**Product brief: motor-driven training table for arm rehabilitation**

**Who and why**
- Clinics and university labs train patients after a stroke or injury. A therapist can guide an arm for minutes; repeated practice takes hours.
- The patient sits at the table, holds a grip and rests the forearm. The machine moves the hand in a level plane, or yields to it.
- Customers order from our catalogue, and their own technicians service it.

**Performance**
- Hand movement at least 550 mm sideways and 350 mm away from the patient
- Hand speed up to 1 m/s; 80 N continuously at the grip, both ways
- Carries 5 kg of resting arm
- Tabletop goes down to 670 mm or lower, with at least 350 mm of powered height adjustment

**Strength and safety**
- 300 N from a patient leaning on the grip, arm support or tabletop; 800 N from a foot on the base
- Stands unbolted, and does not tip at full height at its own greatest push
- Gaps beside moving parts are under 8 mm or at least 25 mm (adult fingers)
- Stop button on the table; stops by itself above 100 N at the grip; the hand can be pushed free without power
- Designed to IEC 60601-1, for dry indoor use

**Size and connections**
- Passes an 850 mm clear doorway turned sideways; no wider than 1,250 mm including controls
- At most 110 kg
- 230 V through an IEC C14 inlet, at most 750 W
- Control computer connects through a 4-pin GX16 socket

**Business**
- 300 a year
- Factory cost at most €7,500 each; all tooling together at most €60,000

# The design

## What the arm asks of the machine

The grip needs 80 N and 1 m/s over 550 × 350 mm. The hardest static case is 300 N on the elbow end of the arm support, 0.20 m from the grip, while the drive pushes. It governs the handle and the guides.

## Moving a hand in a plane

| Choice | Alternative | Why it loses |
|---|---|---|
| Bridge and carriage on rails | Two-link arm | A far corner lies about 0.53 m from its pivot: 80 N × 0.53 m = 42 N m, or 66 times a 0.64 N m motor. So much gearing is hard to push back by hand |
| Belt at both ends of the bridge | Belt at one end | 171 N × 0.76 m = 130 N m of skew; over two pairs of blocks 66 mm apart, about 1 kN on each block |
| One central lifting column | Two side columns | They need synchronising, and stand beside the knees |
| Formed shells | Injection-moulded shells | A mould for a 1.1 m shell alone would exhaust the tooling budget |

The bridge runs low between two raised shoulders, which hide its rails and belts. Travel is 552 × 404 mm, which sideways is only 2 mm over the need. The bridge is 197 mm deep, so depth is tight too: the rear ridge stands only 25 mm behind the bridge with the buffers pressed home.

## Two light drives that yield

Both axes use a 200 W, 48 V servo motor, a 3:1 toothed belt and a 20-tooth pulley of 15.9 mm pitch radius.

- Needed: 80 N × 15.9 mm / 3 / 0.95 = 0.45 N m. The motor gives 0.64 N m, or 114 N at the belt. The drives' 7.5 A peak gives 171 N.
- 1 m/s turns the motor at 1,800 rpm, against 3,000 rated.
- The bridge with its load weighs an estimated 19.4 kg. With 80 N at the hand, 91 N of peak force remains: 4.7 m/s², or 107 mm to reach full speed. The force sensor also carries about 1.1 kg of handle, so it then sees 80 N + 6.1 kg × 4.7 m/s² = 109 N. That would trip the 100 N stop, so under full load the control must stay below 3 m/s².

A cross shaft in four 6001 bearings joins the two bridge belts. Neither axis has a brake, since both are level and must move by hand.

At 1 m/s the bridge holds 9.7 J, and the drive adds 171 N × 7 mm = 1.2 J. Two 6 J buffers at each end take it only if they share it evenly. With the carriage 276 mm to one side, the nearer one could get about 6.7 J. Either the cross shaft is shown to even this out, or larger buffers are needed. The carriage, at about 7.8 kg with the arm, needs 5.1 J from one buffer. Rotor inertia comes on top, so both margins need testing.

## Getting through the covers without a finger gap

At each side a flat steel connecting piece, 5 mm thick, passes a 7.8 mm wall slot with 1.4 mm above and below. The bridge's leads lie in a channel in the left one. The right end of the beam floats ±1.5 mm in slots until it has run from end to end, so the two rails cannot fight each other.

On top, a 6 mm blade rises from the carriage through a 7.6 mm gap between two aluminium bearers. These also carry the bridge cover.

The carriage stops at 552 mm of travel. At 625 mm, which its rail allows, its housing would pass 14 mm above the shoulders. So its nose ends in a head 103 mm wide, which meets the buffers earlier. With them pressed home, the housing ends 276 + 7 + 112 = 395 mm from the middle, above the bridge and √(27² + 26²) − 12 = 25 mm from the shoulders' rounded edges.

The shoulders run straight to the front; flared, they would leave about 15 mm beside the bridge. Bridge cover and skirt reach 406 mm from the middle. The gap beside them grows from 2.7 mm at their seam to 6.5 at the shoulder's top, leaving out its rounded edge; with 404 mm it would pass 8 there.

## The blade and the handle

At the blade's lower screw row, 37 mm of its width remains: (300 N × 222 mm + 171 N × 128 mm) / 222 mm³ = about 400 MPa. Mild steel would yield. 42CrMo4 at 32 HRC has about twice that.

The rail below sees 300 N × 0.26 m + 171 N × 0.16 m = 105 N m, shared by two blocks. Hence a wide 24 mm rail; the blocks are ordered for this moment. That leaves no margin, and the handle's own weight adds to it, so the order must name a higher one.

All load from grip and rest passes a two-axis force sensor. It sees about 80 N m of tilt and is rated for 150. The rest swings 60° each way on two ball bearings.

## Lifting and not tipping

Leaning on a front corner of the table gives 300 N × 0.67 m = 201 N m on the column, and the bridge with the arm about 50 more. The column is ordered for 300 N m while moving, against these 250. It lifts about 55 kg plus arm and leaning patient, some 900 N, and is rated for 2,000.

The mass limit leaves room for ballast where it helps: a 10 mm steel base plate of about 32 kg. Its H shape leaves room for the patient's feet. With the bridge forward and 89.5 kg in all, the centre of mass lies an estimated 0.31 m behind the front feet: 878 N × 0.31 m / 1.22 m = about 223 N to tip, against 171 N of peak drive. A patient who leans 300 N on the elbow end, 0.09 m ahead of those feet, lowers this to (878 N × 0.31 m − 300 N × 0.09 m) / 1.22 m = about 201 N. That is why the base's front ends reach 39 mm beyond the table: 60 mm shorter, they would leave 143 N under that patient, and the table would tip. With the bridge at the rear, the centre of mass lies 0.68 m − 0.31 m − 19.4 kg × 0.404 m / 89.5 kg = 0.28 m ahead of the rear feet, and 878 N × 0.28 m / 1.22 m = about 200 N tips the table backward.

## Materials and processes at 300 a year

| Pieces | Material | Process, and what it asks |
|---|---|---|
| Top shell, belly, collar, bridge cover and skirt; base cover | ABS V0; ABS | Thermoformed and routed; draft, large radii, 3 mm walls, on bearers where people lean or step |
| Deck hatches | ABS V0 | Cut and bent hot |
| Bridge beam, cross members | 6063-T6 | Extruded; constant section, then milling |
| Deck, base and shoulder bearers | 6063-T6 | Sawn sections |
| Rail beds, sliders, housings, stops, jaws | 6061-T6 | Milled |
| Carriage | 42CrMo4 | Milled, hardened, seat ground |
| Connecting pieces | S355 | Laser cut, milled, zinc plated |
| Motor plate and bracket | S235 | Laser cut, bent where needed |
| Cover bearers | 5052-H32 | Laser cut, bent |
| Tray and panels | DX51D | Laser cut |
| Post; grip core | Stainless 420; 6061-T6 | Turned |
| Carriage housing, forearm trough | ABS | Injection moulded; 1 to 2° draft, small tools |

Column, rails, motors, drives, belts, sensor, buffers and electrical units are bought.

## Power and leads

All units except the carriage drive and the force amplifier hang under one tray. The carriage drive rides on the bridge, so no motor or encoder lead crosses to the table. Five leads pass a drag chain in the left shoulder, and one a small chain to the carriage.

The stop button cuts the lift and calls a quick stop; 0.1 s later the drives lose torque. The force amplifier's 100 N limit opens the same loop without the processor.

## Building it and opening it again

Base and column come first. The frame takes rails, belts and sliders on the bench, then the top shell, the hatches and the bridge. The wired tray is hung below and the belly closes it. The table goes on the column, and the handle last.

For service, the collar comes off and the belly slides down the raised column, which opens everything under the tray. With beam and hatches out, the top shell lifts off over the connecting pieces.

## Check against the brief

| Target | Verdict |
|---|---|
| 550 × 350 mm | Met: 552 × 404 mm |
| 1 m/s, 80 N | Met by calculation: 114 N continuous, less rail friction |
| 5 kg arm | Carrying it is met by calculation, since its 49 N is a sixth of the leaning load; stopping it from 1 m/s on the buffers is to be worked out for an off-centre carriage, and to be tested |
| Height | Met for the deck: 602 to 1,002 mm; the shoulders stand 74 mm higher |
| 300 N leaning | To be tested, but missed on the bridge by estimate. Beside the bridge slot the front bearer sinks an estimated 1.8 mm, and the carriage passes 2 mm below, or 1.6 mm at the fillet of its blade, so they touch. The bearer must be stiffened |
| 800 N foot | To be tested; the cover lies on bearers |
| No tipping | Met by calculation: 201 against 171 N with a patient leaning on the elbow end, and 200 N backward. Both margins are thin and are to be tested |
| Finger gaps | Open at the shoulders' rounded edges, which widen the gap beside the bridge to about 18 mm. Sharper edges would come too near the carriage housing, so the buyer must be asked whether this open groove counts. Elsewhere met by calculation: at most 6.5 mm beside the bridge, and 25 mm between edges and housing. Both are to be checked on formed shells; whether the bridge can run 2.7 mm from formed walls has to be tested |
| Stop, 100 N limit, free hand | Provided; to be tested |
| IEC 60601-1 | To be tested; suited to dry rooms only, since vents and slots are open |
| Doorway, width | Met: 800 mm deep with the bridge pushed back; about 1,120 mm wide |
| 110 kg | Estimated 90 to 100 kg; to be weighed |
| 230 V, 750 W | Inlet fitted. 480 + 120 + 20 W out is about 700 W in at 88% efficiency; to be tested |
| Computer socket | Met: GX16, 4 pins |
| 300 a year, cost, tooling | Not costed. Served by formed shells, sawn sections, laser-cut sheet and two small injection moulds; quotes for pieces and tools must come before release |

One further trade-off: the hand wrap is cut for a right hand, so each table comes with a mirrored one for the left hand.

design.py (build123d, millimetres) builds the pieces and their assembly, and ends with product, the parts list, where each made piece names the folder of its shop programs. Its other words: bodies: what moves as one, the first standing still; joins: how the copies of a body hold; joints: a tree, each at 0 in the pose drawn; stops: copies that meet at the end of a range; couples: gears, screws, belts and cables; cables: drawn only; order: each copy with the way it comes from, and how far; show: about six seconds of the product at work; carries: the load of its use; yearly: how many are made in a year; spec: the ratings, loads, sizes and flows of such a product; drives: what moves each axis; tools: tool points with their payload; unit: two parts of one bought reducer or screw. Part 1 of 5:

FILE: design.py
import functools
import math

from build123d import *


# Heights of the table and of all that it carries are measured from the deck.
DECK_Z = 652  # deck above the floor
WALL = 3  # of all formed shells
DRAFT = 2
LEAN = math.tan(math.radians(DRAFT))
SEAM_GAP = 0.6
LOW = (Align.CENTER, Align.CENTER, Align.MIN)
HIGH = (Align.CENTER, Align.CENTER, Align.MAX)

# Top shell
TABLE_X, TABLE_REAR_X, TABLE_FRONT, TABLE_REAR = 550, 546, -349, 380  # at the height of the front seam
TABLE_TAPER = (TABLE_X - TABLE_REAR_X) / (TABLE_REAR - TABLE_FRONT)
FRONT_SAG = 25  # the front edge is hollowed for the patient
SHOULDER_X, SHOULDER_H = 408, 74
NOSE_R, SIDE_R, REAR_R, EDGE_R = 100, 32, 26, 12
RIDGE_Y, RIDGE_H, RIDGE_X, RIDGE_RAMP, RIDGE_R = 305, 44, 325, 58, 40
POCKET_R, FOOT_R = 15, 4
SEAM_FRONT, SEAM_REAR, SEAM_Y0, SEAM_Y1, SEAM_R = -30, 22, -110, 110, 350  # the seam climbs between these y

# Belly
PAN_Z, PAN_R = -61, 20
SUMP_Z, SUMP_X, SUMP_FRONT, SUMP_REAR, SUMP_RAMP, SUMP_R = -113, 520, -188, 348, 70, 20  # deeper part round the electronics
RECESS_L, RECESS_W, RECESS_Z, RECESS_DRAFT = 110, 80, -93, 28  # for mains inlet and computer port
INLET_AT, PORT_AT = (250, 232), (0, 232)
RIM_SCREW_Y, RIM_SCREW_Z = 132, -27  # ties the belly's side to the top shell
RIM_SCREW_X = 430  # the same at the rear
RIM_TAB_W, RIM_TAB_T, RIM_TAB_UP, RIM_TAB_DOWN = 40, 3, 18, 58  # bonded inside the top shell; above and below the seam

# Column and collar
COLUMN_Y = 32
COLUMN_W, COLUMN_D, COLUMN_R, COLUMN_CROWN = 169.4, 121.4, 10, 3
COLLAR_W, COLLAR_D, COLLAR_H, COLLAR_R, COLLAR_DRAFT, COLLAR_BRIM = 270, 216, 46, 55, 35, 18  # in two like halves

# Base
BASE_RIM_Z, BASE_TOP, BASE_EDGE_R = 20, 65, 12
BASE_X, BASE_MID, LOBE_Y, LOBE_X, LOBE_TAPER = 491, 12, 400, 340, 26  # outer side, middle of the lobes, their half length, inner side
WAIST_FRONT, WAIST_REAR, WAIST_X, WAIST_FLARE = -80, 198, 315, 36
LOBE_R, WAIST_R = 60, 70
MOUND_W, MOUND_D, MOUND_Y, MOUND_TOP, MOUND_R, MOUND_DRAFT = 380, 216, 50, 103, 85, 32
MOUND_FOOT_R, MOUND_BROW_R = 13, 30

# Bridge; y is measured from its slot
BRIDGE_X, BRIDGE_FRONT, BRIDGE_REAR, BRIDGE_H = 406, -131, 66, 86
BRIDGE_SEAM, SKIRT_Z, BRIDGE_SLOPE = 19, 4, 58
BRIDGE_R, BROW_R = 10, 18
SLOT_L, SLOT_W = 696, 12
BRIDGE_RANGE = (-197, 207)  # leaves 25 for fingers between bridge and ridge with the buffers pressed home
CAP_XS, CAP_UP, CAP_D = (-363, -121, 121, 363), 61, 16  # screw caps on the slope
CAP_GLUE = 0.15  # the adhesive film under the screw caps
REAR_SCREW_XS, REAR_SCREW_Z = (-300, -100, 100, 300), 34
SHELF_T, SHELF_X, SHELF_GAP = 3, 372, 7.6  # two bearers carry the cover's top, and leave too little of its slot open for a finger
SHELF_Z = BRIDGE_H - WALL - SHELF_T
FRONT_SHELF = dict(bend=13, foot=6, screw=14, xs=range(-330, 331, 60))  # foot and screws are measured up the slope
REAR_SHELF = dict(bend=4.5, foot=26, xs=range(-325, 326, 130))
SHELF_ACCESS, SHELF_WINDOW, SHELF_WINDOW_R, SHELF_WINDOW_UP = 9, (36, 18), 4, 51  # over the beam's screws, and round the X motor's encoder

# Threads and standard parts
PITCH = {3: 0.5, 4: 0.7, 5: 0.8, 6: 1, 8: 1.25, 10: 1.5}
CLEAR = {3: 3.4, 4: 4.5, 5: 5.5, 6: 6.6, 8: 9}
CAP_HEAD = {3: 5.5, 4: 7, 5: 8.5, 6: 10, 8: 13}  # ISO 4762
SINK = 2.24  # ISO 10642: head across, in thread diameters
LEAD_IN = 0.5

# Base frame and column; heights from the floor
FOOT_H, FOOT_STUD = 14, 30
BASE_PLATE_Z, BASE_PLATE_T, BASE_PLATE_INSET = 22, 10, 9
FEET = [(x, BASE_MID + y) for x in (-410, 410) for y in (-340, 340)]
BASE_SCREW_X, BASE_SCREW_Y = 425, 293
BASE_SCREWS = [(a * BASE_SCREW_X, BASE_MID + b * BASE_SCREW_Y) for a in (-1, 1) for b in (-1, 1)]
COLUMN_BOLTS = [(x, y) for x in (-50, 50) for y in (-26, 26)]  # M8 in both end plates
LIFT_RANGE = (-50, 350)
OUTER_L, MIDDLE_L, INNER_L = 381, 369, 478  # the tubes end 25 under the collar at the lowest lift
TUBE_STEP, TUBE_WALL, END_PLATE_T, STAGE_FLOOR = 7, 4, 16, 10
STAGE_STROKE = (LIFT_RANGE[1] - LIFT_RANGE[0]) / 2
OUTER_Z = BASE_PLATE_Z + BASE_PLATE_T
MIDDLE_Z, INNER_Z = OUTER_Z + END_PLATE_T - LIFT_RANGE[0] / 2, OUTER_Z + END_PLATE_T + STAGE_FLOOR - LIFT_RANGE[0]
COLUMN_GAP = 1.5  # round the column in base cover and collar
WIPER_OUT, WIPER_H = 1, 3.5  # the rims at the tubes' mouths
BEARER_WALL = 2  # of the channels and tubes that the shells lie on
LOBE_BEARER = dict(size=(650, 30, BASE_TOP - WALL - OUTER_Z), xs=(365, BASE_SCREW_X), y=BASE_MID, holes=(-BASE_SCREW_Y, BASE_SCREW_Y))  # under the patient's feet
WAIST_BEARER = dict(size=(250, 30, BASE_TOP - WALL - OUTER_Z), xs=(210, 290), y=(WAIST_FRONT + WAIST_REAR) / 2, holes=(-100, 100))

# Table frame
MEMBER, MEMBER_FLANGE, MEMBER_WEB, MEMBER_X, MEMBER_TOP = 40, 8, 4, 486, -18
MEMBER_YS = (-275, -60, 124, 326)
MEMBER_LOW = MEMBER_TOP - MEMBER
BED_SCREW_XS, HEAD_SCREW_XS, PAD_SCREW_X = (430, 474), (-100, -35, 35, 100), 22
COLLAR_SCREW_X, TRAY_SCREW_X, BELLY_SCREW_X = 145, 385, 460  # in the members' lower flanges
DECK_SCREW_X, DECK_EDGE_X, DECK_BEARER_Y = 235, 393, 16
DECK_SCREWS = [(s * DECK_SCREW_X, MEMBER_YS[k]) for k in (0, 2) for s in (-1, 0, 1)]
HATCH_X, HATCH_W, HATCH_R = (DECK_SCREW_X + DECK_EDGE_X) / 2, 144, 5  # the top shell goes on and off over the connecting pieces here
NUTTED_YS = (-100, -MEMBER_YS[1])  # of deck standoffs that have a nut instead of a cross member
DECK_SCREWS += [(s * DECK_EDGE_X, y) for y in (NUTTED_YS[0], MEMBER_YS[2]) for s in (-1, 1)]  # hold the deck's edges down along the wall slots
HATCH_SCREWS = [(DECK_EDGE_X, y) for y in (MEMBER_YS[1], NUTTED_YS[1])]
DECK_POSTS = DECK_SCREWS + [(s * x, y) for s in (-1, 1) for x, y in HATCH_SCREWS]
DECK_BEARER = dict(size=(648, 20, -WALL - MEMBER_TOP), xs=(0, DECK_SCREW_X / 2, DECK_SCREW_X, HATCH_X, DECK_EDGE_X), y=DECK_BEARER_Y,
                   holes=[y - DECK_BEARER_Y for y in (*MEMBER_YS[:3], *NUTTED_YS)])
SHOULDER_BEARER, SHOULDER_BEARER_X, SHOULDER_BEARER_END, SHOULDER_BEARER_MITRE = 25, 433, 8, 60  # a square tube from stop to stop
SHOULDER_BEARER_Z = SHOULDER_H - WALL - SHOULDER_BEARER
PROP_YS, PROP_L, PROP_PAD = (-300, -185, -85), 70, (12, 5)  # adjustable props back the right wall beside the buttons
HEAD_PLATE_W, HEAD_PLATE_T, LEAD_HOLE = 230, 8, 20
HEAD_PLATE_D = MEMBER_YS[2] - MEMBER_YS[1] + MEMBER
BED_X0, BED_Y0, BED_Y1, BED_T, DATUM_W, DATUM_H = 412, -318, 363, 10, 4, 2
ACCESS_HOLE = 11.5  # for the Y idlers' screws, which go in from below
BED_TOP = MEMBER_TOP + BED_T

# Belts and pulleys: HTD 5M and HTD 3M
AXIS_H = 19  # of shafts and idlers above bed or beam
LONG = dict(pitch=5, width=15, back=1.17, land=0.57, root=1.5, tip=0.8, depth=1.9, groove=3.1, face=17, flange=1.5)
SHORT = dict(pitch=3, width=15, back=0.8, land=0.38, root=0.9, tip=0.45, depth=1.1, groove=1.9, face=16, flange=1)
DRIVE_TEETH, LARGE_TEETH, MOTOR_TEETH, SHORT_L = 20, 60, 20, 300
HUB_L, FLAT = 8, 0.5
DRIVE_HUB, LARGE_HUB, MOTOR_HUB = (25, 5), (33, 5), (20, 4)  # across, and the set screws' thread
DRIVE_R, LARGE_R, MOTOR_R = (n * b["pitch"] / (2 * math.pi) for n, b in ((DRIVE_TEETH, LONG), (LARGE_TEETH, SHORT), (MOTOR_TEETH, SHORT)))
SHORT_RUNS = SHORT_L - math.pi * (LARGE_R + MOTOR_R)
SHORT_C = (SHORT_RUNS + math.sqrt(SHORT_RUNS ** 2 - 8 * (LARGE_R - MOTOR_R) ** 2)) / 4
LONG_MID, SHORT_MID = (HUB_L + b["flange"] + b["face"] / 2 for b in (LONG, SHORT))  # belt's middle from the hub's end
SHAFT_D, BEARING_D, BEARING_W, SHIM_T = 12, 28, 8, 2  # bearing 6001
SHAFT_CHAMFER = 0.8
PRESS = 0.02  # by which seats of bearings and dowels are under size
THIN_PRESS = 0.01  # the same for the swivel's thin-section bearings, which have less play to lose
HOUSING_W, HOUSING_T, HOUSING_H, HOUSING_SCREW, HOUSING_SHOULDER = 46, 12, 40, 18.5, 24
IDLER_W, IDLER_FOOT, IDLER_FOOT_T, IDLER_POST_T, IDLER_H, IDLER_HUB_L = 34, 32, 10, 10, 28, 22
IDLER_SCREWS, IDLER_GUIDES, IDLER_TRAVEL = [(-10, -25), (10, -25)], [(-10, -14), (10, -14)], 4.5
NUT_BAR = (30, 10, 4)  # takes the screws that hold a Y idler from below
DOWEL_D, DOWEL_L, BEAM_DOWEL_L = 4, 12, 10  # ISO 2338
JAW_L, JAW_T, JAW_SCREW, JAW_SIDE, JAW_GROOVE_W, JAW_GROOVE = 40, 5.5, 10, 11.5, 2.8, 2.1  # the grooves pinch the roots of the belt's teeth
BELT_SQUEEZE = 0.2  # of the belt's back in a closed jaw
JAW_SHIFT = LONG["pitch"]  # lets each Y jaw find the belt's teeth while both sliders stand against their front buffers
JAW_NEAR, JAW_FAR = JAW_SIDE + 3, 8.5  # its edges from the belt's middle
JAW_TOP, BELT_BED = DRIVE_R - LONG["land"], DRIVE_R + LONG["back"] - BELT_SQUEEZE  # above the pulleys' axes
MOTOR_SQ, MOTOR_FLANGE, MOTOR_BODY, MOTOR_L, MOTOR_PILOT, MOTOR_PCD, MOTOR_SHAFT, MOTOR_SHAFT_L = 60, 8, 50, 68, 50, 70, 11, 30  # 60 mm servo frame
MOTOR_HOLES = [(x * MOTOR_PCD / math.sqrt(8), y * MOTOR_PCD / math.sqrt(8)) for x in (-1, 1) for y in (-1, 1)]
MOTOR_PLATE_T = 4
STOP_W, STOP_T, STOP_L, STOP_SCREWS = 16, 12, 38, (19, 32)
BUFFER_D, BUFFER_L, BUFFER_STROKE, BUFFER_PLUNGER, BUFFER_NUT = 10, 47, 7, 6, (13, 3)  # hydraulic, M10 x 1
SWITCH_L, SWITCH_W, SWITCH_H, SWITCH_HOLE, SWITCH_SEAT, SWITCH_EYE, SWITCH_GAP = 27, 12, 15, 5.5, 3.8, 15, 2  # it senses upward, so far from its screw
OVERRUN = 2  # the switches trip so far beyond the working range, in the buffers' stroke

# Y axis
Y_RAIL = dict(length=560, width=15, height=15, pitch=60, holes=10, head=7.5, sink=5.3, top=28, gap=4.3, block_w=34, block_l=61.4, along=26, across=26, thread=4, deep=5)  # profile rail 15
Y_RAIL_X, Y_RAIL_Y, Y_BLOCK_STEP = 448, 9, 33
Y_SHAFT_Y, Y_SHAFT_Z, Y_BELT_C, Y_BELT_X = 337.5, BED_TOP + AXIS_H, 630, 481
Y_HUB_X = Y_BELT_X - LONG_MID
Y_HOUSING_X = Y_HUB_X - SHIM_T  # its open face
Y_LARGE_X, Y_SHAFT_ENDS, Y_MOTOR_X, Y_MOTOR_DIP = 518, (-519, 492), 480, 43  # the large pulley's hub looks outward
Y_MOTOR_Y, Y_MOTOR_Z = Y_SHAFT_Y - SHORT_C * math.cos(math.radians(Y_MOTOR_DIP)), Y_SHAFT_Z - SHORT_C * math.sin(math.radians(Y_MOTOR_DIP))
Y_PLATE_SCREW, Y_PLATE_W, Y_PLATE_SLOT, Y_PLATE_NOTCH = 18, 64, 8, 82
SLIDER_L, SLIDER_X0, SLIDER_LEG, SLIDER_TOP, SLIDER_OUT = 130, 415, 15, 34, 18
SLIDER_WINDOW, SLIDER_WINDOW_X = (15, 26), 425.5  # guides the bridge's leads
SLIDER_SEAT, CARRIAGE_SEAT, HANGER_SEAT = 8, 5, 11  # metal left under the screws' heads
SLIDER_BORE, CARRIAGE_BORE, DOWEL_HOLE = 7.5, 6, 4.05  # counterbores, and the slip fit on a dowel
PLATE_THREAD, SMALL_THREAD, POST_THREAD, CORE_THREAD = 10, 7, 13, 8  # depths of the blind threads
TONGUE_XS, TONGUE_W, TONGUE_Z, TONGUE_T = (381, SLIDER_X0 + SLIDER_LEG), 110, 9, 5  # connecting piece; it clears the large X pulley wherever the beam floats
TONGUE_ARM_X, TONGUE_ARM_W, TONGUE_CHANNEL = 353, 18, (SLIDER_WINDOW[1], 4.2)  # its two arms under the beam, and the way for the leads
TONGUE_SCREW_X, TONGUE_SCREW_YS, TONGUE_DOWEL_YS = SLIDER_X0 + SLIDER_LEG / 2, (-48, -28, 28, 48), (-38, 38)  # through the slider
BEAM_SCREWS, BEAM_DOWEL, BEAM_FLOAT = [(387, -48), (387, 18), (360, -48)], (387, -36), 3  # the beam's right end floats in slots until these are tightened
WALL_SLOT_Z, WALL_SLOT_H = 7.6, 7.8  # too low for a finger
WALL_SLOT_Y, WALL_SLOT_R, WALL_SLOT_DEEP = (-258, 268), 25, 6
Y_STOP_X, Y_STOP_FOOT, Y_BUFFER_H = 427, 13, 28
Y_STOP_YS = [end + s * (SLIDER_L / 2 + BUFFER_STROKE) for end, s in zip(BRIDGE_RANGE, (-1, 1))]
Y_SWITCH_X, Y_SWITCH_YS = 423, [end + s * (TONGUE_W / 2 + OVERRUN - SWITCH_EYE) for end, s in zip(BRIDGE_RANGE, (-1, 1))]  # of their screws
PAD_W, PAD_D, PAD_X = 64, 50, 176
PAD_SCREW_XS = [a * PAD_X + b * PAD_SCREW_X for a in (-1, 1) for b in (-1, 1)]
Y_CHAIN = dict(width=37, height=15, wall=3.5, floor=2.5, link=30, across=-515, fixed=-37, moving=-58, loop=-162)  # drag chain; where its links meet it
CHAIN_T, CHAIN_BEND, CHAIN_LOW, CHAIN_TROUGH_W, CHAIN_TROUGH_YS, CHAIN_SCREW_YS = 3, 4, -42, 55, (-272, 24), (-180, 0)  # its trough
CHAIN_LIP = 22  # backs the left wall, and keeps it off the chain
CHAIN_ARM_Y, CHAIN_ARM_SCREW = Y_CHAIN["moving"] + Y_CHAIN["link"] / 2, 8

# X axis
BEAM_X, BEAM_Z, BEAM_T, BOX_Y, BOX_TOP, BOX_END = 394, TONGUE_Z + TONGUE_T, 6, 25, 56, 335
UPSTAND_UP = 34  # its front edge rises so far up the slope
BEAM_TOP = BEAM_Z + BEAM_T
X_RAIL = dict(length=732, width=24, height=8.5, pitch=40, holes=18, head=8, sink=4.5, top=14, gap=3.4, block_w=40, block_l=45.6, along=15, across=28, thread=3, deep=4)  # wide miniature rail 12
X_RAIL_X, X_RAIL_Y, X_BLOCK_XS = -30, 37, (-53, -7)
X_SHAFT_X, X_SHAFT_Z, X_BELT_Y = 360, BEAM_TOP + AXIS_H, 13.5
X_HUB_Y, X_LARGE_Y, X_SHAFT_ENDS = X_BELT_Y + LONG_MID, -28, (-39, 43)
X_SHORT_HUB_Y = X_LARGE_Y + HUB_L + SHORT["face"] + 2 * SHORT["flange"]  # both hubs look toward the slot, so that teeth and belt lie well under the front bearer
X_HOUSING_YS = (X_LARGE_Y - SHIM_T, X_HUB_Y + SHIM_T)  # their open faces
X_MOTOR_X, X_MOTOR_Y = X_SHAFT_X - SHORT_C, -32
X_WINDOW_END = X_SHAFT_X + 27  # of the beam's window, whose round corner clears the large pulley's flange
X_PLATE_HALF, X_WING, X_WING_W, X_FOOT_L, X_FOOT_SCREW, X_FOOT_SLOT = 30, 35, 20, 32, 21, 10
X_TRAVEL, CARRIAGE_AT = 552, -2.5
CARRIAGE_Z, CARRIAGE_T, CARRIAGE_XS, CARRIAGE_YS = BOX_TOP + X_RAIL["top"], 8, (-76, 22.5), (-6, 55.5)
NOSE_W, NOSE_Y, NOSE_T, NOSE_STEP = 30, -82, 6, -12  # thinner to pass over the motor
NOSE_HEAD_W, NOSE_HEAD_YS = 103, (-56, -60)  # meets the buffers before the housing nears the shoulders; its rear edge, at its ends and at the nose, clears the X chain's link
TIP_X, TIP_L = NOSE_HEAD_W / 2 + BUFFER_STROKE + STOP_T / 2 - SWITCH_EYE - OVERRUN, 12  # the nose's tip trips the X switches
BLADE_XS, BLADE_T, BLADE_ROOT, BLADE_TOP = (-26, 22), 6, 2, 109
BLADE_SCREWS = [(x, z) for x in (-11, 11) for z in (94.5, 104)]  # two rows of M5 across the blade
HANGER_SCREWS, HANGER_REAR, HANGER_LIP = [(-12, 11), (12, 11)], 16.5, 3  # its lip reaches under the X block
X_STOP_X, X_STOP_Y, X_STOP_FOOT, X_BUFFER_H, X_STOP_H = X_TRAVEL / 2 + NOSE_HEAD_W / 2 + BUFFER_STROKE, -63, 19, 54, 61.5
STOP_TENON = 10  # an X stop carries the front bearer on its shoulders, and locates it by this tenon
X_SWITCH_H = CARRIAGE_Z + CARRIAGE_T - NOSE_T - SWITCH_GAP - SWITCH_H - BEAM_TOP
X_CHAIN = dict(width=12, height=8, wall=2, floor=2, link=20, across=-41, fixed=-35, loop=-197)  # drag chain
X_CHAIN_SCREW, X_CHAIN_UP, LEAD_GROOVE = 9.5, 0.5, (5, 4.5)  # at its moving link, and the lead's way across the carriage
SKIRT_SCREWS = [(x, y) for x in (-330, 0, 330) for y in (-108, 20)]
SKIRT_PLAY = 1.5  # round the connecting pieces
X_DRIVE_AT = (90, -45)  # the X drive rides on the beam, so that no motor or encoder lead leaves the bridge
LEAD_WINDOW, LEAD_WINDOW_AT, LEAD_NOTCH = (40, 28), (-318, -17), (86, 46)  # in beam and skirt: the bridge's leads go straight up with their plugs on
LEAD_CLAMP, LEAD_CLAMP_XS = (25, 5, 5, 1), (-265, -160)  # opening, width and wall

# Handle
GRIP_Y, REST_TURN, REST_SWING = -22, 18, 60
SHELL_X, SHELL_FRONT, SHELL_REAR, SHELL_BOSS, SHELL_Z, SHELL_TOP, SHELL_SCREW_Y = 112, -4, 64, 52, 88, 136, 30
STATUS_AT, STATUS_D = (16, 46), 10
SEAT_Z, SEAT_T, SEAT_PLAY, PEDESTAL_TOP = 89, 6, 0.5, 112  # sensor plate
RIM_LEAD_IN = 1  # inside the housing's rim
RISER_X, REBATE_XS = 25, (BLADE_XS[0] - 0.05, 28)  # the lead beside the blade, and the pedestal's rebate for both
SENSOR_BASE, SENSOR_D, SENSOR_H, SENSOR_PCD, SENSOR_PILOT, SENSOR_CORNER = (80, 58, 6), 72, 18, 34, 12, 6
SENSOR_SCREWS = [(x, y) for x in (-34, 34) for y in (-23, 23)]
AMPLIFIER_SIZE, AMPLIFIER_AT = (36, 30, 14), (74, 30)
POST_Z, POST_FLANGE, POST_FLANGE_T, POST_STEM, POST_SHOULDER, POST_JOURNAL = PEDESTAL_TOP + SENSOR_H, 46, 6, 22, 18.5, 14.98
ROOF_HOLE = POST_FLANGE + 5  # the housing lifts off over the post, and all load passes the sensor
REST_TILT = 17  # the forearm rises so much toward the fist
LINK_Z, LINK_T, LINK_W, LINK_BEND_Y, LINK_R, LINK_SLOPE_L, LINK_CORNER = 138, 6, 54, -90, 13.5, 100, 9
LINK_HOLE, LINK_SECTOR, LINK_PCD, LINK_ANGLES = 24.5, 18.5, 39, (-5, -60, -120, -175)
PIN_D, PIN_L, PIN_OUT, PIN_Z = 5, 20, 17, 140  # ends the swivel's swing
PIN_HOLE = POST_STEM / 2 - PIN_OUT + PIN_L + 1
SWIVEL_D, SWIVEL_SPAN, LOWER_BEARING, UPPER_BEARING = 15, 100, (28, 7), (24, 5)  # 6902 and 6802, outside and wide
FLOAT_FIT, FLOAT_GAP = 0.02, 1  # the upper bearing's outer ring slides in its seat, and stands clear of the shoulder
INNER_SPACER = (15.6, 18, SWIVEL_SPAN - LOWER_BEARING[1] - UPPER_BEARING[1])  # inside, outside and long
HUB_Z, HUB_D, HUB_FLANGE, HUB_NECK, CORE_D, CORE_BORE = LINK_Z + LINK_T, 50, 13, 37, 29, 22
GRIP_D, GRIP_Z, GRIP_TOP, GRIP_CAP = 35, 174, 270, 8
CAP_PLUG, CAP_GROOVE, CAP_CORD = (UPPER_BEARING[0] - 0.1, 12), (20.8, 2.6), 2  # across and long; its O-ring 20 x 2 is squeezed by a fifth
TROUGH_R, TROUGH_T, TROUGH_FRONT, TROUGH_KNEE, TROUGH_REAR, TROUGH_LOW, TROUGH_HIGH = 54, 4, -8, -44, -102, -26, -3  # y runs along the slope from the link's bend
TROUGH_SEAT, TROUGH_BOSS, TROUGH_SCREWS = TROUGH_R + 4, 10, [(x, y) for x in (-18, 18) for y in (-26, -92)]  # the strap passes between trough and link
INSERT_D, INSERT_L = 5, 6  # heat-set inserts M4, over the knurl
INSERT_HOLE, INSERT_TAPER = INSERT_D - 0.3, 0.04  # their holes, from tapered core pins, leave plastic to melt into the knurl
MOULD_DRAFT = 1
PAD_T, PAD_ARC, PAD_Y, PAD_L = 5, 150, -34, 64
FABRIC_T, HOOK_T, HOOK_W = 3, 1.5, 20  # the straps' outside is loop cloth, which the hook tape on their ends grips anywhere
PIPING_D, PIPING_OUT = 3, 1.2  # the cord sewn along the edges of straps and wrap, and how far its middle lies beyond them
CUFF_STRAP = dict(radius=TROUGH_R, side=4, width=25, lap=(150, 60))  # the ends overlap on top between these angles
STRAP_Y, CUFF_ARC, CUFF_W = -70, 130, 50
WRIST_STRAP = dict(radius=27, side=12, width=20, lap=(160, 30))
WRIST_AT = (8, -66, 194)
WRAP_Z, WRAP_H, WRAP_TAB, WRAP_TAB_H, WRAP_BEND, FIST_AT, FIST_R = 182, 80, 22, 42, 20, (23, 4), 35  # the wrap leaves the fingers room round the grip
WRAP_TAPE, WRAP_LAP_END = (50, 70), -24  # the hook tape between wrap and flap, round and high, and the angle at which it ends
WRAP_LOOP = (1, 15)  # two of elastic webbing hold the wrap on the grip; thick and wide

# Controls on the right wall: y and height
STOP_AT, LAMP_AT, START_AT, LIFT_AT = (-277, -9), (-250, -3), (-211, -8), (-157, -7)
STOP_COLLAR, STOP_STROKE, STOP_HEAD, STOP_STEM = 3, 4, (30, 13), (18, 10)
BEZEL_D, BEZEL_L, BEZEL_H, GASKET_T = 29.5, 54, 8, 2  # start and lift buttons stand on black gaskets
BUTTON_HOLE, LAMP_HOLE = 22.3, 10.2  # IEC 60947-5-1 holes for the 22 mm buttons

# Electrics: all hangs under the tray, open to view once the belly is down
TRAY_T, TRAY_X, TRAY_NOTCH = 2, 405, (HEAD_PLATE_W + 30, HEAD_PLATE_D + 8)  # it slides out past the head plate
TRAY_Z, TRAY_FRONT, TRAY_REAR = MEMBER_LOW - TRAY_T, MEMBER_YS[1] - MEMBER / 2, MEMBER_YS[3] + MEMBER / 2
TRAY_SCREWS = [(s * TRAY_SCREW_X, y) for s in (-1, 1) for y in MEMBER_YS[1:]] + [(s * COLLAR_SCREW_X, MEMBER_YS[3]) for s in (-1, 1)]
COLLAR_INNER, COLLAR_OUTER = ([(a * COLLAR_SCREW_X, COLUMN_Y + b * y) for a in (-1, 1) for b in (-1, 1)] for y in (25, MEMBER_YS[2] - COLUMN_Y))  # on the tray, and under the members
COLLAR_SCREWS = COLLAR_INNER + COLLAR_OUTER
BELLY_POSTS = [(s * BELLY_SCREW_X, y) for s in (-1, 1) for y in MEMBER_YS[1:3]]
BELLY_FRONT_SCREWS = [(s * x, MEMBER_YS[0]) for s in (-1, 1) for x in (COLLAR_SCREW_X, BELLY_SCREW_X)]
COLUMN_WINDOW, PORT_WINDOW = (HEAD_PLATE_W + 6, HEAD_PLATE_D + 6), (94, 64)  # in the belly
PANEL, PANEL_T, PANEL_SCREWS = (100, 70), 2, [(x, y) for x in (-41, 41) for y in (-26, 26)]
PANEL_Z = RECESS_Z + WALL + PANEL_T  # their inner face
INLET_CUT, INLET_SCREW, INLET_DEEP, SOCKET_D = (47.5, 27.5), 20, 24, 16  # IEC C14 inlet and GX16 socket
INLET_TAB, INLET_TABS = (6.3, 0.8, 9), [(14, -5), (14, 5), (-13.5, 0)]  # live, neutral and earth on its back
INLET_WINDOW = (100, 34)  # in the tray, round those tabs and their insulated receptacles
VENT_L, VENT_W, VENTS = 70, 6, [(s * (215 + 14 * k), y) for s, y in ((-1, 232), (1, 32)) for k in range(7)]
UNITS = {  # size, and x, y and turn of each
    "Servo supply": ((225, 124, 41), (-225, 232, 180)),
    "Logic supply": ((159, 97, 30), (250, 25, -90)),
    "Servo drive": ((77, 110, 31), (-240, 32, 0)),
    "Lift controller": ((52, 100, 30), (-374, 240, 180)),
    "Safety relay": ((45, 90, 27), (365, 32, 0)),
    "Mains filter": ((42, 56, 26), (345, 232, 180)),
    "Resistor fuse": ((22, 40, 16), (-315, 0, 0)),
    "Braking resistor": ((30, 60, 15), (-365, 2, 0)),
}
EAR = 6  # a unit's screws stand this far beyond its ends
SOCKET, SOCKET_PITCH, SOCKET_ROWS = (6.4, 8, 2), 8, (9, 20)  # the units' keyed sockets, and their heights
SIDE_A, END, SIDE_B, FAR_END = 0, 90, 180, 270  # a unit's faces that have them
TERMINAL_PITCH, TERMINAL_DEEP = 9.5, 17  # of the supplies
TRUNK_Y, SADDLE, SADDLE_XS = 160, (14, 28, 5, 2), (-170, -40, 60, 300)  # the leads' way along the tray; a saddle's opening, width and wall
BOARD, BOARD_T, BOARD_AT, BOARD_POST = (90, 100), 1.6, (125, 232), 8
BOARD_HOLES = [(x, y) for x in (-40, 40) for y in (-45, 45)]
BOARD_PLUGS = {"J1": (24, -42), "J2": (-8, 42), "J3": (-36, 0), "J4": (24, 42), "J5": (8, 42), "J6": (36, 0)}
CLINCH = {3: (4.2, 6.3, 1.5), 4: (5.4, 7.9, 2)}  # self-clinching nuts: hole, body across and high
LUG_T, LUG_L = 0.8, 16  # ring terminal
EARTH_STUDS = [(182, 232, 0), (300, 280, 180), (172, 30, 180), (-396, 96, 180)]  # x, y and turn under the tray: for inlet, inlet panel, head plate and beam
PANEL_EARTH, HEAD_EARTH, BEAM_EARTH = (-24, -19.8), (92, 30), (-80, -2)


def edges_where(shape, test):
    return [e for e in shape.edges() if test(e.position_at(0.5), e.tangent_at(0.5))]


def creases(shape, test=lambda p: True):
    """The sharp edges of a solid whose middles pass the test."""
    sides = {}
    for face in shape.faces():
        for edge in face.edges():
            sides.setdefault(edge, []).append(face)
    return [e for e, f in sides.items() if len(f) == 2 and test(p := e.position_at(0.5)) and f[0].normal_at(p).dot(f[1].normal_at(p)) < 0.99]


def wall_x(y, z):
    """The outside of the right shoulder."""
    return TABLE_X - TABLE_TAPER * (y - TABLE_FRONT) - LEAN * (z - SEAM_FRONT)


def table_plan(inset, flush=False):
    """The belly leans the other way than the top shell, and steps in where the seam climbs, so that both stay flush."""
    seam = [(TABLE_FRONT + inset, SEAM_FRONT), (SEAM_Y0, SEAM_FRONT), (SEAM_Y1, SEAM_REAR), (TABLE_REAR - inset, SEAM_REAR)] if flush else [(TABLE_FRONT + inset, SEAM_FRONT), (TABLE_REAR - inset, SEAM_FRONT)]
    side = [(wall_x(y, 2 * z - SEAM_FRONT) - inset, y) for y, z in seam]
    side[-1] = (side[-1][0], side[-1][1] - 2 * LEAN * (seam[-1][1] - SEAM_FRONT))
    with BuildSketch() as plan:
        with BuildLine():
            ThreePointArc((-side[0][0], side[0][1]), (0, TABLE_FRONT + FRONT_SAG + inset), side[0])
            Polyline(*side, *[(-x, y) for x, y in side[::-1]])
        make_face()
    return plan.sketch


def seam_side(gap):
    """All that lies below the seam between top shell and belly, which is raised by gap."""
    with BuildPart() as below:
        with BuildSketch(Plane.YZ) as side:
            Polygon((-500, -200), (500, -200), (500, SEAM_REAR + gap), (SEAM_Y1, SEAM_REAR + gap), (SEAM_Y0, SEAM_FRONT + gap), (-500, SEAM_FRONT + gap), align=None)
            fillet(side.vertices().filter_by_position(Axis.X, SEAM_Y0, SEAM_Y1), SEAM_R)
        extrude(amount=TABLE_X + 50, both=True)
    return below.part


@functools.cache
def top_form(t):
    """The top shell as a solid, t inside its outer face."""
    foot, top = SEAM_FRONT - 12, SHOULDER_H - t
    shift = t * math.tan(math.atan2(SHOULDER_H - RIDGE_H, RIDGE_RAMP) / 2)
    with BuildPart() as form:
        with BuildSketch(Plane.XY.offset(foot)):
            add(table_plan(t - 12 * LEAN))
        extrude(amount=top - foot, taper=DRAFT)
        fillet(edges_where(form.part, lambda p, d: p.Z > top - 1 and p.Y < TABLE_FRONT + 50), NOSE_R - t)
        with BuildSketch(Plane.XZ.offset(-RIDGE_Y + 60)) as saddle:  # the rear ridge is lower than the shoulders
            low, high = RIDGE_X + shift, RIDGE_X + RIDGE_RAMP + shift
            Polygon((-low, RIDGE_H - t), (low, RIDGE_H - t), (high + RIDGE_RAMP, 2 * SHOULDER_H - RIDGE_H - t), (-high - RIDGE_RAMP, 2 * SHOULDER_H - RIDGE_H - t), align=None)
            fillet(saddle.vertices().group_by(Axis.Y)[0], RIDGE_R + t)
        extrude(amount=-200, mode=Mode.SUBTRACT)
        with BuildPart(mode=Mode.PRIVATE) as pocket:
            with BuildSketch(Plane.XY.offset(-t)) as floor:
                right = [(SHOULDER_X, TABLE_FRONT - 50), (SHOULDER_X, RIDGE_Y)]
                Polygon(*right, *[(-x, y) for x, y in right[::-1]], align=None)
                fillet(floor.vertices().group_by(Axis.Y)[-1], POCKET_R)
                offset(amount=t, kind=Kind.INTERSECTION)
            extrude(amount=SHOULDER_H + 20, taper=-DRAFT)
            fillet(pocket.edges().group_by(Axis.Z)[0], FOOT_R + t)
        add(pocket.part, mode=Mode.SUBTRACT)
        fillet(edges_where(form.part, lambda p, d: p.Z > top - 0.1 and abs(d.Y) > 0.99 and abs(abs(p.X) - high) < 1 and p.Y > RIDGE_Y - 20), RIDGE_R - t)
        fillet(creases(form.part, lambda p: abs(p.X) > TABLE_X - 16 and p.Z > foot + 1 and p.Y < TABLE_REAR - 20), SIDE_R - t)
        fillet(creases(form.part, lambda p: p.Y > TABLE_REAR - 20 and p.Z > foot + 1), REAR_R - t)
        fillet(creases(form.part, lambda p: p.Z > foot + 1), EDGE_R - t)
    return form.part


@functools.cache
def belly_form(t):
    """The belly as a solid, t inside its outer face."""
    rim = SEAM_REAR + 10
    with BuildPart() as form:
        with BuildSketch(Plane.XY.offset(rim)) as plan:
            add(table_plan(t - (rim - SEAM_FRONT) * LEAN, flush=True))
            fillet(plan.vertices().group_by(Axis.Y)[-1], REAR_R - t)
            fillet(plan.vertices().group_by(Axis.Y)[0], SIDE_R + 2 - t)
        extrude(amount=PAN_Z + t - rim, taper=DRAFT)
        fillet(form.faces().sort_by(Axis.Z)[0].edges(), PAN_R - t)
        with BuildPart(mode=Mode.PRIVATE) as sump:
            with BuildSketch(Plane.XY.offset(PAN_Z + 5)):
                with Locations((0, (SUMP_FRONT + SUMP_REAR) / 2)):
                    Rectangle(2 * (SUMP_X - t), SUMP_REAR - SUMP_FRONT - 2 * t)
            extrude(amount=SUMP_Z + t - PAN_Z - 5)
            draft(sump.faces().filter_by(Axis.Z, reverse=True), Plane.XY.offset(PAN_Z + 5), -3 * DRAFT)
            with BuildSketch(Plane(origin=(0, SUMP_FRONT + 10, PAN_Z), z_dir=(0, PAN_Z - SUMP_Z, SUMP_RAMP)).offset(t)):
                Rectangle(4 * SUMP_X, 4 * SUMP_X)
            extrude(amount=-SUMP_RAMP, mode=Mode.SUBTRACT)  # ramp behind the knees
            fillet(edges_where(sump.part, lambda p, d: abs(d.X) > 0.99 and p.Z < SUMP_Z + 5 and p.Y < 0), 3 * SUMP_R - t)
            fillet(creases(sump.part, lambda p: p.Z < PAN_Z - 2), SUMP_R - t)
        add(sump.part)
        fillet(form.faces().filter_by(Plane.XY).sort_by(Axis.Z)[1].inner_wires()[0].edges(), 6 + t)
        with BuildSketch(Plane.XY.offset(RECESS_Z + t)):
            with Locations(INLET_AT, PORT_AT):
                grow = t * math.tan(math.radians(45 - RECESS_DRAFT / 2))
                RectangleRounded(RECESS_L + 2 * grow, RECESS_W + 2 * grow, 10 + grow)
        extrude(amount=SUMP_Z - RECESS_Z - 5, taper=-RECESS_DRAFT, mode=Mode.SUBTRACT)
        fillet(creases(form.part, lambda p: abs(p.Z - SUMP_Z - t) < 0.1), 9 - t)
        fillet(creases(form.part, lambda p: abs(p.Z - RECESS_Z - t) < 0.1), 3 + t)
    return form.part


@functools.cache
def collar_form(t):
    """The collar as a solid, t inside its outer face; its brim lies on z = 0."""
    with BuildPart() as form:
        with BuildSketch(Plane.XY.offset(t - WALL)):
            RectangleRounded(COLLAR_W + 2 * COLLAR_BRIM, COLLAR_D + 2 * COLLAR_BRIM, COLLAR_BRIM)
        extrude(amount=2 * WALL)
        with BuildSketch(Plane.XY.offset(t - WALL)):
            inset = t * math.tan(math.radians(45 - COLLAR_DRAFT / 2))
            RectangleRounded(COLLAR_W - 2 * inset, COLLAR_D - 2 * inset, COLLAR_R - inset)
        extrude(amount=WALL - COLLAR_H, taper=COLLAR_DRAFT)
        fillet(form.faces().sort_by(Axis.Z)[0].edges(), 10 - t)
        fillet(form.faces().filter_by(Plane.XY).sort_by(Axis.Z)[1].inner_wires()[0].edges(), 4 + t)
    return form.part


def base_plan(inset):
    """Two long lobes joined by a waist."""
    ends = [(BASE_MID - LOBE_Y, WAIST_FRONT, -1), (BASE_MID + LOBE_Y, WAIST_REAR, 1)]
    with BuildSketch() as plan:
        with BuildLine():
            for tip, waist, way in ends:
                ThreePointArc((-WAIST_X, waist + way * WAIST_FLARE), (0, waist), (WAIST_X, waist + way * WAIST_FLARE))
                for side in (-1, 1):
                    Polyline((side * WAIST_X, waist + way * WAIST_FLARE), (side * LOBE_X, tip), (side * (BASE_X - LOBE_TAPER), tip))
            for side in (-1, 1):
                ThreePointArc((side * (BASE_X - LOBE_TAPER), ends[0][0]), (side * BASE_X, BASE_MID), (side * (BASE_X - LOBE_TAPER), ends[1][0]))
        make_face()
        fillet([v for v in plan.vertices() if abs(abs(v.X) - WAIST_X) < 0.1], WAIST_R)
        fillet([v for v in plan.vertices() if abs(abs(v.Y - BASE_MID) - LOBE_Y) < 0.1], LOBE_R)
        offset(amount=-inset)
    return plan.sketch


@functools.cache
def base_form(t):
    """The base cover as a solid, t inside its outer face; z = 0 is the floor."""
    foot = BASE_RIM_Z - 10
    with BuildPart() as form:
        with BuildSketch(Plane.XY.offset(foot)):
            add(base_plan(t - 10 * 2 * LEAN))
        extrude(amount=BASE_TOP - t - foot, taper=2 * DRAFT)
        fillet(form.faces().sort_by(Axis.Z)[-1].edges(), BASE_EDGE_R - t)
        with BuildSketch(Plane.XY.offset(BASE_TOP - t)):
            inset = t * math.tan(math.radians(45 - MOUND_DRAFT / 2))
            with Locations((0, MOUND_Y)):
                RectangleRounded(MOUND_W - 2 * inset, MOUND_D - 2 * inset, MOUND_R - inset)
        extrude(amount=MOUND_TOP - BASE_TOP, taper=MOUND_DRAFT)
        fillet(form.faces().sort_by(Axis.Z)[-1].edges(), MOUND_BROW_R - t)
        fillet(creases(form.part, lambda p: abs(p.Z - BASE_TOP + t) < 0.1), MOUND_FOOT_R + t)
    return form.part


def column_section(inset):
    """A rectangle with crowned long sides."""
    x, y = COLUMN_W / 2 - inset, COLUMN_D / 2 - inset
    with BuildSketch() as section:
        with BuildLine():
            for way in (-1, 1):
                ThreePointArc((-x, way * (y - COLUMN_CROWN)), (0, way * y), (x, way * (y - COLUMN_CROWN)))
                Line((way * x, COLUMN_CROWN - y), (way * x, y - COLUMN_CROWN))
        make_face()
        fillet(section.vertices(), max(COLUMN_R - inset / 3, 3))
    return section.sketch


def slope_plane(t=0):
    """The bridge cover's sloping front, t inside it; y runs up the slope from the seam."""
    return Plane(origin=(0, BRIDGE_FRONT, BRIDGE_SEAM), x_dir=(1, 0, 0), z_dir=(0, -math.sin(math.radians(BRIDGE_SLOPE)), math.cos(math.radians(BRIDGE_SLOPE)))).offset(-t)


@functools.cache
def bridge_form(t):
    """The bridge cover as a solid, t inside its outer face."""
    foot = BRIDGE_SEAM - 10
    with BuildPart() as form:
        with BuildSketch(Plane.XY.offset(foot)):
            with Locations((0, BRIDGE_REAR - t + 10 * LEAN)):
                Rectangle(2 * (BRIDGE_X - t + 10 * LEAN), 300, align=(Align.CENTER, Align.MAX))
        extrude(amount=BRIDGE_H - t - foot, taper=DRAFT)
        split(bisect_by=slope_plane(t), keep=Keep.BOTTOM)
        fillet(edges_where(form.part, lambda p, d: abs(d.X) > 0.99 and p.Z > BRIDGE_H - 5 and p.Y < 0), BROW_R - t)
        fillet(creases(form.part, lambda p: p.Z > foot + 1), BRIDGE_R - t)
    return form.part


@functools.cache
def skirt_form(t):
    """The bridge's skirt as a solid, t inside its outer face."""
    rim = BRIDGE_SEAM + 8
    with BuildPart() as form:
        with BuildSketch(Plane.XY.offset(rim)):
            with Locations((0, (BRIDGE_FRONT + BRIDGE_REAR) / 2)):
                RectangleRounded(2 * (BRIDGE_X - t + 8 * LEAN), BRIDGE_REAR - BRIDGE_FRONT - 2 * t + 16 * LEAN, BRIDGE_R - t)
        extrude(amount=SKIRT_Z + t - rim, taper=DRAFT)
        fillet(form.faces().sort_by(Axis.Z)[0].edges(), 6 - t)
    return form.part


def bore(d, depth):
    """A hole below each of the current locations."""
    Cylinder(d / 2, depth, align=HIGH, mode=Mode.SUBTRACT)


def sunk(m, depth):
    """A countersunk clearance hole for ISO 10642."""
    bore(CLEAR[m], depth)
    Cone(CLEAR[m] / 2, SINK * m / 2, (SINK * m - CLEAR[m]) / 2, align=HIGH, mode=Mode.SUBTRACT)


def blind(m, depth):
    """A tapped blind hole, drilled three pitches deeper."""
    bore(m, depth)
    bore(round(m - PITCH[m], 1), depth + 3 * PITCH[m])


def facing(at, way, up=None):
    """A place whose z points along way, and whose y points up if that is given."""
    return Plane(origin=at, z_dir=way, x_dir=Vector(up).cross(Vector(way)) if up else None).location


def level(points, z):
    return [(x, y, z) for x, y in points]


def hung(x, y, turn=0):
    """Upside down under the tray; with no turn, its y points to the rear."""
    return Pos(x, y, TRAY_Z) * Rot(0, 0, turn) * Rot(0, 180, 0)


def bearer_xs(bearer):
    return sorted({s * x for s in (-1, 1) for x in bearer["xs"]})


def bearer_holes(*bearers):
    return [(x, bearer["y"] + y) for bearer in bearers for x in bearer_xs(bearer) for y in bearer["holes"]]


def ears(size, at=(0, 0)):
    return [(at[0], at[1] + s * (size[1] / 2 + EAR)) for s in (-1, 1)]


def rail_holes(rail):
    return [(k - (rail["holes"] - 1) / 2) * rail["pitch"] for k in range(rail["holes"])]


def block_holes(rail):
    return [(a * rail["along"] / 2, b * rail["across"] / 2) for a in (-1, 1) for b in (-1, 1)]


def on_right_wall(y, z):
    """A place on the outside of the right shoulder; z points out, y up."""
    return facing((wall_x(y, z), y, z), Vector(1, TABLE_TAPER, LEAN).normalized(), (0, 0, 1))


def rim_places():
    """Level places on the seam's outside, where the rim tabs stand; z points out, y up."""
    rear = TABLE_REAR - LEAN * (SEAM_REAR - SEAM_FRONT)
    return [facing((s * wall_x(RIM_SCREW_Y, SEAM_REAR), RIM_SCREW_Y, SEAM_REAR), (s, TABLE_TAPER, 0), (0, 0, 1)) for s in (-1, 1)] + [facing((s * RIM_SCREW_X, rear, SEAM_REAR), (0, 1, 0), (0, 0, 1)) for s in (-1, 1)]


def down_the_belly(t=0):
    """From such a place to its screw, t inside the belly's outer face."""
    return Rot(DRAFT, 0, 0) * Pos(0, RIM_SCREW_Z - SEAM_REAR, -t)

def on_slope(x, t=0):
    return slope_plane(t).location * Pos(x, CAP_UP)


def bridge_rear(z, t):
    return BRIDGE_REAR - t / math.cos(math.radians(DRAFT)) - (z - BRIDGE_SEAM) * LEAN


def on_bridge_rear(x, t=0):
    return facing((x, bridge_rear(REAR_SCREW_Z, 0), REAR_SCREW_Z), (0, 1, LEAN)) * Pos(0, 0, -t)


# Shells


def hatch_windows():
    """Through the deck, and through the wall up to its slot."""
    with BuildSketch() as windows:
        with Locations((HATCH_X, 0)):
            RectangleRounded(SHOULDER_X + 2 * HATCH_R - HATCH_X, HATCH_W, HATCH_R, align=(Align.MIN, Align.CENTER))
        mirror(about=Plane.YZ)
    return windows.sketch


def make_top_shell():
    with BuildPart() as shell:
        add(top_form(0))
        add(top_form(WALL), mode=Mode.SUBTRACT)
        with BuildPart(mode=Mode.SUBTRACT):  # the seam is trimmed in the outer wall only
            add(seam_side(SEAM_GAP / 2))
            Box(2 * SHOULDER_X + 60, 2 * RIDGE_Y + 20, 4 * SHOULDER_H, mode=Mode.SUBTRACT)
        with BuildSketch(Plane.XY.offset(WALL_SLOT_Z)):  # the bridge reaches into the shoulders here
            with GridLocations(2 * (SHOULDER_X + WALL_SLOT_DEEP - WALL_SLOT_R), 1, 2, 1):
                with Locations((0, sum(WALL_SLOT_Y) / 2)):
                    SlotCenterToCenter(WALL_SLOT_Y[1] - WALL_SLOT_Y[0], 2 * WALL_SLOT_R, rotation=90)
        extrude(amount=WALL_SLOT_H, mode=Mode.SUBTRACT)
        extrude(hatch_windows(), amount=WALL_SLOT_Z + 1, both=True, mode=Mode.SUBTRACT)
        with Locations(*level(DECK_SCREWS, 1)):
            bore(CLEAR[4], 2 * WALL)
        with Locations(*[on_right_wall(*at) * Pos(0, 0, 1) for at in (STOP_AT, START_AT, LIFT_AT)]):
            bore(BUTTON_HOLE, 2 * WALL)
        with Locations(on_right_wall(*LAMP_AT) * Pos(0, 0, 1)):
            bore(LAMP_HOLE, 2 * WALL)
    return shell.part


def hatch_line():
    """Middle line of a deck hatch, outward along the deck and up the wall."""
    t, lean = WALL / 2, math.radians(DRAFT)
    wall = lambda z: (SHOULDER_X + t / math.cos(lean) + z * LEAN, z)
    return [(HATCH_X + SEAM_GAP / 2, -t), wall(-t), wall(WALL_SLOT_Z - t * math.sin(lean))]


def make_deck_hatch():
    """For the right side, and turned round for the left."""
    with BuildPart() as hatch:
        with BuildSketch(Plane.XZ):
            add(bent_strip(hatch_line(), WALL, FOOT_R))
        extrude(amount=(HATCH_W - SEAM_GAP) / 2, both=True)
        fillet(hatch.edges().filter_by(Axis.Z).group_by(Axis.X)[0], HATCH_R - SEAM_GAP / 2)
        with Locations(*HATCH_SCREWS):
            bore(CLEAR[4], WALL)
    return hatch.part


def make_belly():
    with BuildPart() as belly:
        add(belly_form(0))
        add(belly_form(WALL), mode=Mode.SUBTRACT)
        add(seam_side(-SEAM_GAP / 2), mode=Mode.INTERSECT)
        with BuildSketch(Plane.XY.offset(SUMP_Z - 1)):
            with Locations((0, COLUMN_Y)):
                RectangleRounded(*COLUMN_WINDOW, 12)
            with Locations(INLET_AT, PORT_AT):
                RectangleRounded(*PORT_WINDOW, 6)
            with Locations(*VENTS):
                SlotOverall(VENT_L, VENT_W, rotation=90)
            with Locations(*COLLAR_SCREWS, *BELLY_POSTS, *BELLY_FRONT_SCREWS):
                Circle(CLEAR[4] / 2)
        extrude(amount=PAN_Z - SUMP_Z + 2 * WALL, mode=Mode.SUBTRACT)
        with Locations(*[place * down_the_belly(-1) for place in rim_places()]):
            bore(CLEAR[4], 2 * WALL)
    return belly.part


def rim_tab_line():
    """Middle line of a rim tab, along the top shell's wall and then down the belly's."""
    turn = math.radians(2 * DRAFT)
    return [(RIM_TAB_UP, RIM_TAB_T / 2), (0, RIM_TAB_T / 2), (-RIM_TAB_DOWN * math.cos(turn), RIM_TAB_T / 2 - RIM_TAB_DOWN * math.sin(turn))]


RIM_TAB_SEAT = Pos(0, 0, -(WALL + RIM_TAB_T / 2) / math.cos(math.radians(DRAFT))) * Rot(-DRAFT, 0, 0) * Pos(0, 0, -RIM_TAB_T / 2)


def make_rim_tab():
    with BuildPart() as tab:
        with BuildSketch(Plane.YZ):
            add(bent_strip(rim_tab_line(), RIM_TAB_T, RIM_TAB_T))
        extrude(amount=RIM_TAB_W / 2, both=True)
        with Locations(RIM_TAB_SEAT.inverse() * down_the_belly(WALL - 1)):
            bore(4, RIM_TAB_T + 2)
    return tab.part


def make_collar():
    """The rear half."""
    with BuildPart() as collar:
        add(collar_form(0))
        add(collar_form(WALL), mode=Mode.SUBTRACT)
        with BuildSketch(Plane.XY.offset(WALL)):
            add(column_section(2 * TUBE_STEP - COLUMN_GAP))
            with Locations(*[(x, y - COLUMN_Y) for x, y in COLLAR_SCREWS]):
                Circle(CLEAR[4] / 2)
        extrude(amount=-COLLAR_H - 2 * WALL, mode=Mode.SUBTRACT)
        split(bisect_by=Plane.XZ.offset(-SEAM_GAP / 2), keep=Keep.BOTTOM)
    return collar.part


def make_base_cover():
    with BuildPart() as cover:
        add(base_form(0))
        add(base_form(WALL), mode=Mode.SUBTRACT)
        split(bisect_by=Plane.XY.offset(BASE_RIM_Z))
        with BuildSketch():
            with Locations((0, COLUMN_Y)):
                add(column_section(-COLUMN_GAP))
            with Locations(*BASE_SCREWS):
                Circle(CLEAR[4] / 2)
        extrude(amount=MOUND_TOP + 1, mode=Mode.SUBTRACT)
    return cover.part


def make_bridge_cover():
    with BuildPart() as cover:
        add(bridge_form(0))
        add(bridge_form(WALL), mode=Mode.SUBTRACT)
        split(bisect_by=Plane.XY.offset(BRIDGE_SEAM + SEAM_GAP / 2))
        with BuildSketch(Plane.XY.offset(BRIDGE_H + 1)):
            SlotOverall(SLOT_L, SLOT_W)
        extrude(amount=-2 * WALL, mode=Mode.SUBTRACT)
        with Locations(*[on_slope(x) for x in CAP_XS]):
            sunk(3, 2 * WALL)
        with Locations(*[on_bridge_rear(x) for x in REAR_SCREW_XS]):
            bore(CLEAR[3], 2 * WALL)
    return cover.part


def skirt_notches():
    with BuildSketch() as notches:  # room for the connecting pieces
        add(tongue_plan())
        offset(amount=SKIRT_PLAY)
        mirror(about=Plane.YZ)
        with Locations((LEAD_WINDOW_AT[0] + LEAD_WINDOW[0] / 2, LEAD_WINDOW_AT[1] - LEAD_WINDOW[1] / 2)):  # and for the leads
            RectangleRounded(*LEAD_NOTCH, 5, align=(Align.MAX, Align.MIN))
    return notches.sketch


def make_bridge_skirt():
    with BuildPart() as skirt:
        add(skirt_form(0))
        add(skirt_form(WALL), mode=Mode.SUBTRACT)
        split(bisect_by=Plane.XY.offset(BRIDGE_SEAM - SEAM_GAP / 2), keep=Keep.BOTTOM)
        extrude(skirt_notches(), amount=BRIDGE_SEAM, dir=(0, 0, 1), mode=Mode.SUBTRACT)
        with Locations(*[facing((x, y, SKIRT_Z), (0, 0, -1)) for x, y in SKIRT_SCREWS]):
            sunk(3, 2 * WALL)
    return skirt.part


# Base and table frame


def make_base_plate():
    with BuildPart() as plate:
        with BuildSketch():
            add(base_plan(BASE_PLATE_INSET))
        extrude(amount=BASE_PLATE_T)
        with Locations((0, 0, BASE_PLATE_T)):
            with Locations(*FEET):
                bore(10, BASE_PLATE_T)
            with Locations(*bearer_holes(LOBE_BEARER, WAIST_BEARER)):
                bore(4, BASE_PLATE_T)
            with Locations(*[(x, COLUMN_Y + y) for x, y in COLUMN_BOLTS]):
                bore(CLEAR[8], BASE_PLATE_T)
    return plate.part


def channel(bearer):
    """Lies along x with its open side up; the shell rests on its legs."""
    length, width, height = bearer["size"]
    with BuildPart() as part:
        Box(length, width, height, align=LOW)
        with Locations((0, 0, BEARER_WALL)):
            Box(length, width - 2 * BEARER_WALL, height, align=LOW, mode=Mode.SUBTRACT)
            with Locations(*[(x, 0) for x in bearer["holes"]]):
                bore(CLEAR[4], BEARER_WALL)
    return part.part


def make_lobe_bearer():
    return channel(LOBE_BEARER)


def make_waist_bearer():
    return channel(WAIST_BEARER)


def make_deck_bearer():
    return channel(DECK_BEARER)


def shoulder_bearer_half():
    """From the middle of a shoulder bearer to its screws."""
    return (Y_STOP_YS[1] - Y_STOP_YS[0]) / 2 + STOP_T / 2


def make_shoulder_bearer():
    """Lies along x; the mitres clear the shoulder's nose and lay the screws open."""
    foot = shoulder_bearer_half() + SHOULDER_BEARER_END
    top = foot - SHOULDER_BEARER * math.tan(math.radians(SHOULDER_BEARER_MITRE))
    with BuildPart() as bearer:
        with BuildSketch(Plane.YZ):
            with Locations((0, SHOULDER_BEARER / 2)):
                RectangleRounded(SHOULDER_BEARER, SHOULDER_BEARER, BEARER_WALL)
                Rectangle(SHOULDER_BEARER - 2 * BEARER_WALL, SHOULDER_BEARER - 2 * BEARER_WALL, mode=Mode.SUBTRACT)
        extrude(amount=foot, both=True)
        with BuildSketch(Plane.XZ):
            Polygon((-foot, 0), (foot, 0), (top, SHOULDER_BEARER), (-top, SHOULDER_BEARER), align=None)
        extrude(amount=SHOULDER_BEARER, both=True, mode=Mode.INTERSECT)
        with Locations(*[(s * shoulder_bearer_half(), SHOULDER_BEARER_X - Y_STOP_X, BEARER_WALL) for s in (-1, 1)]):
            bore(CLEAR[4], BEARER_WALL)
    return bearer.part
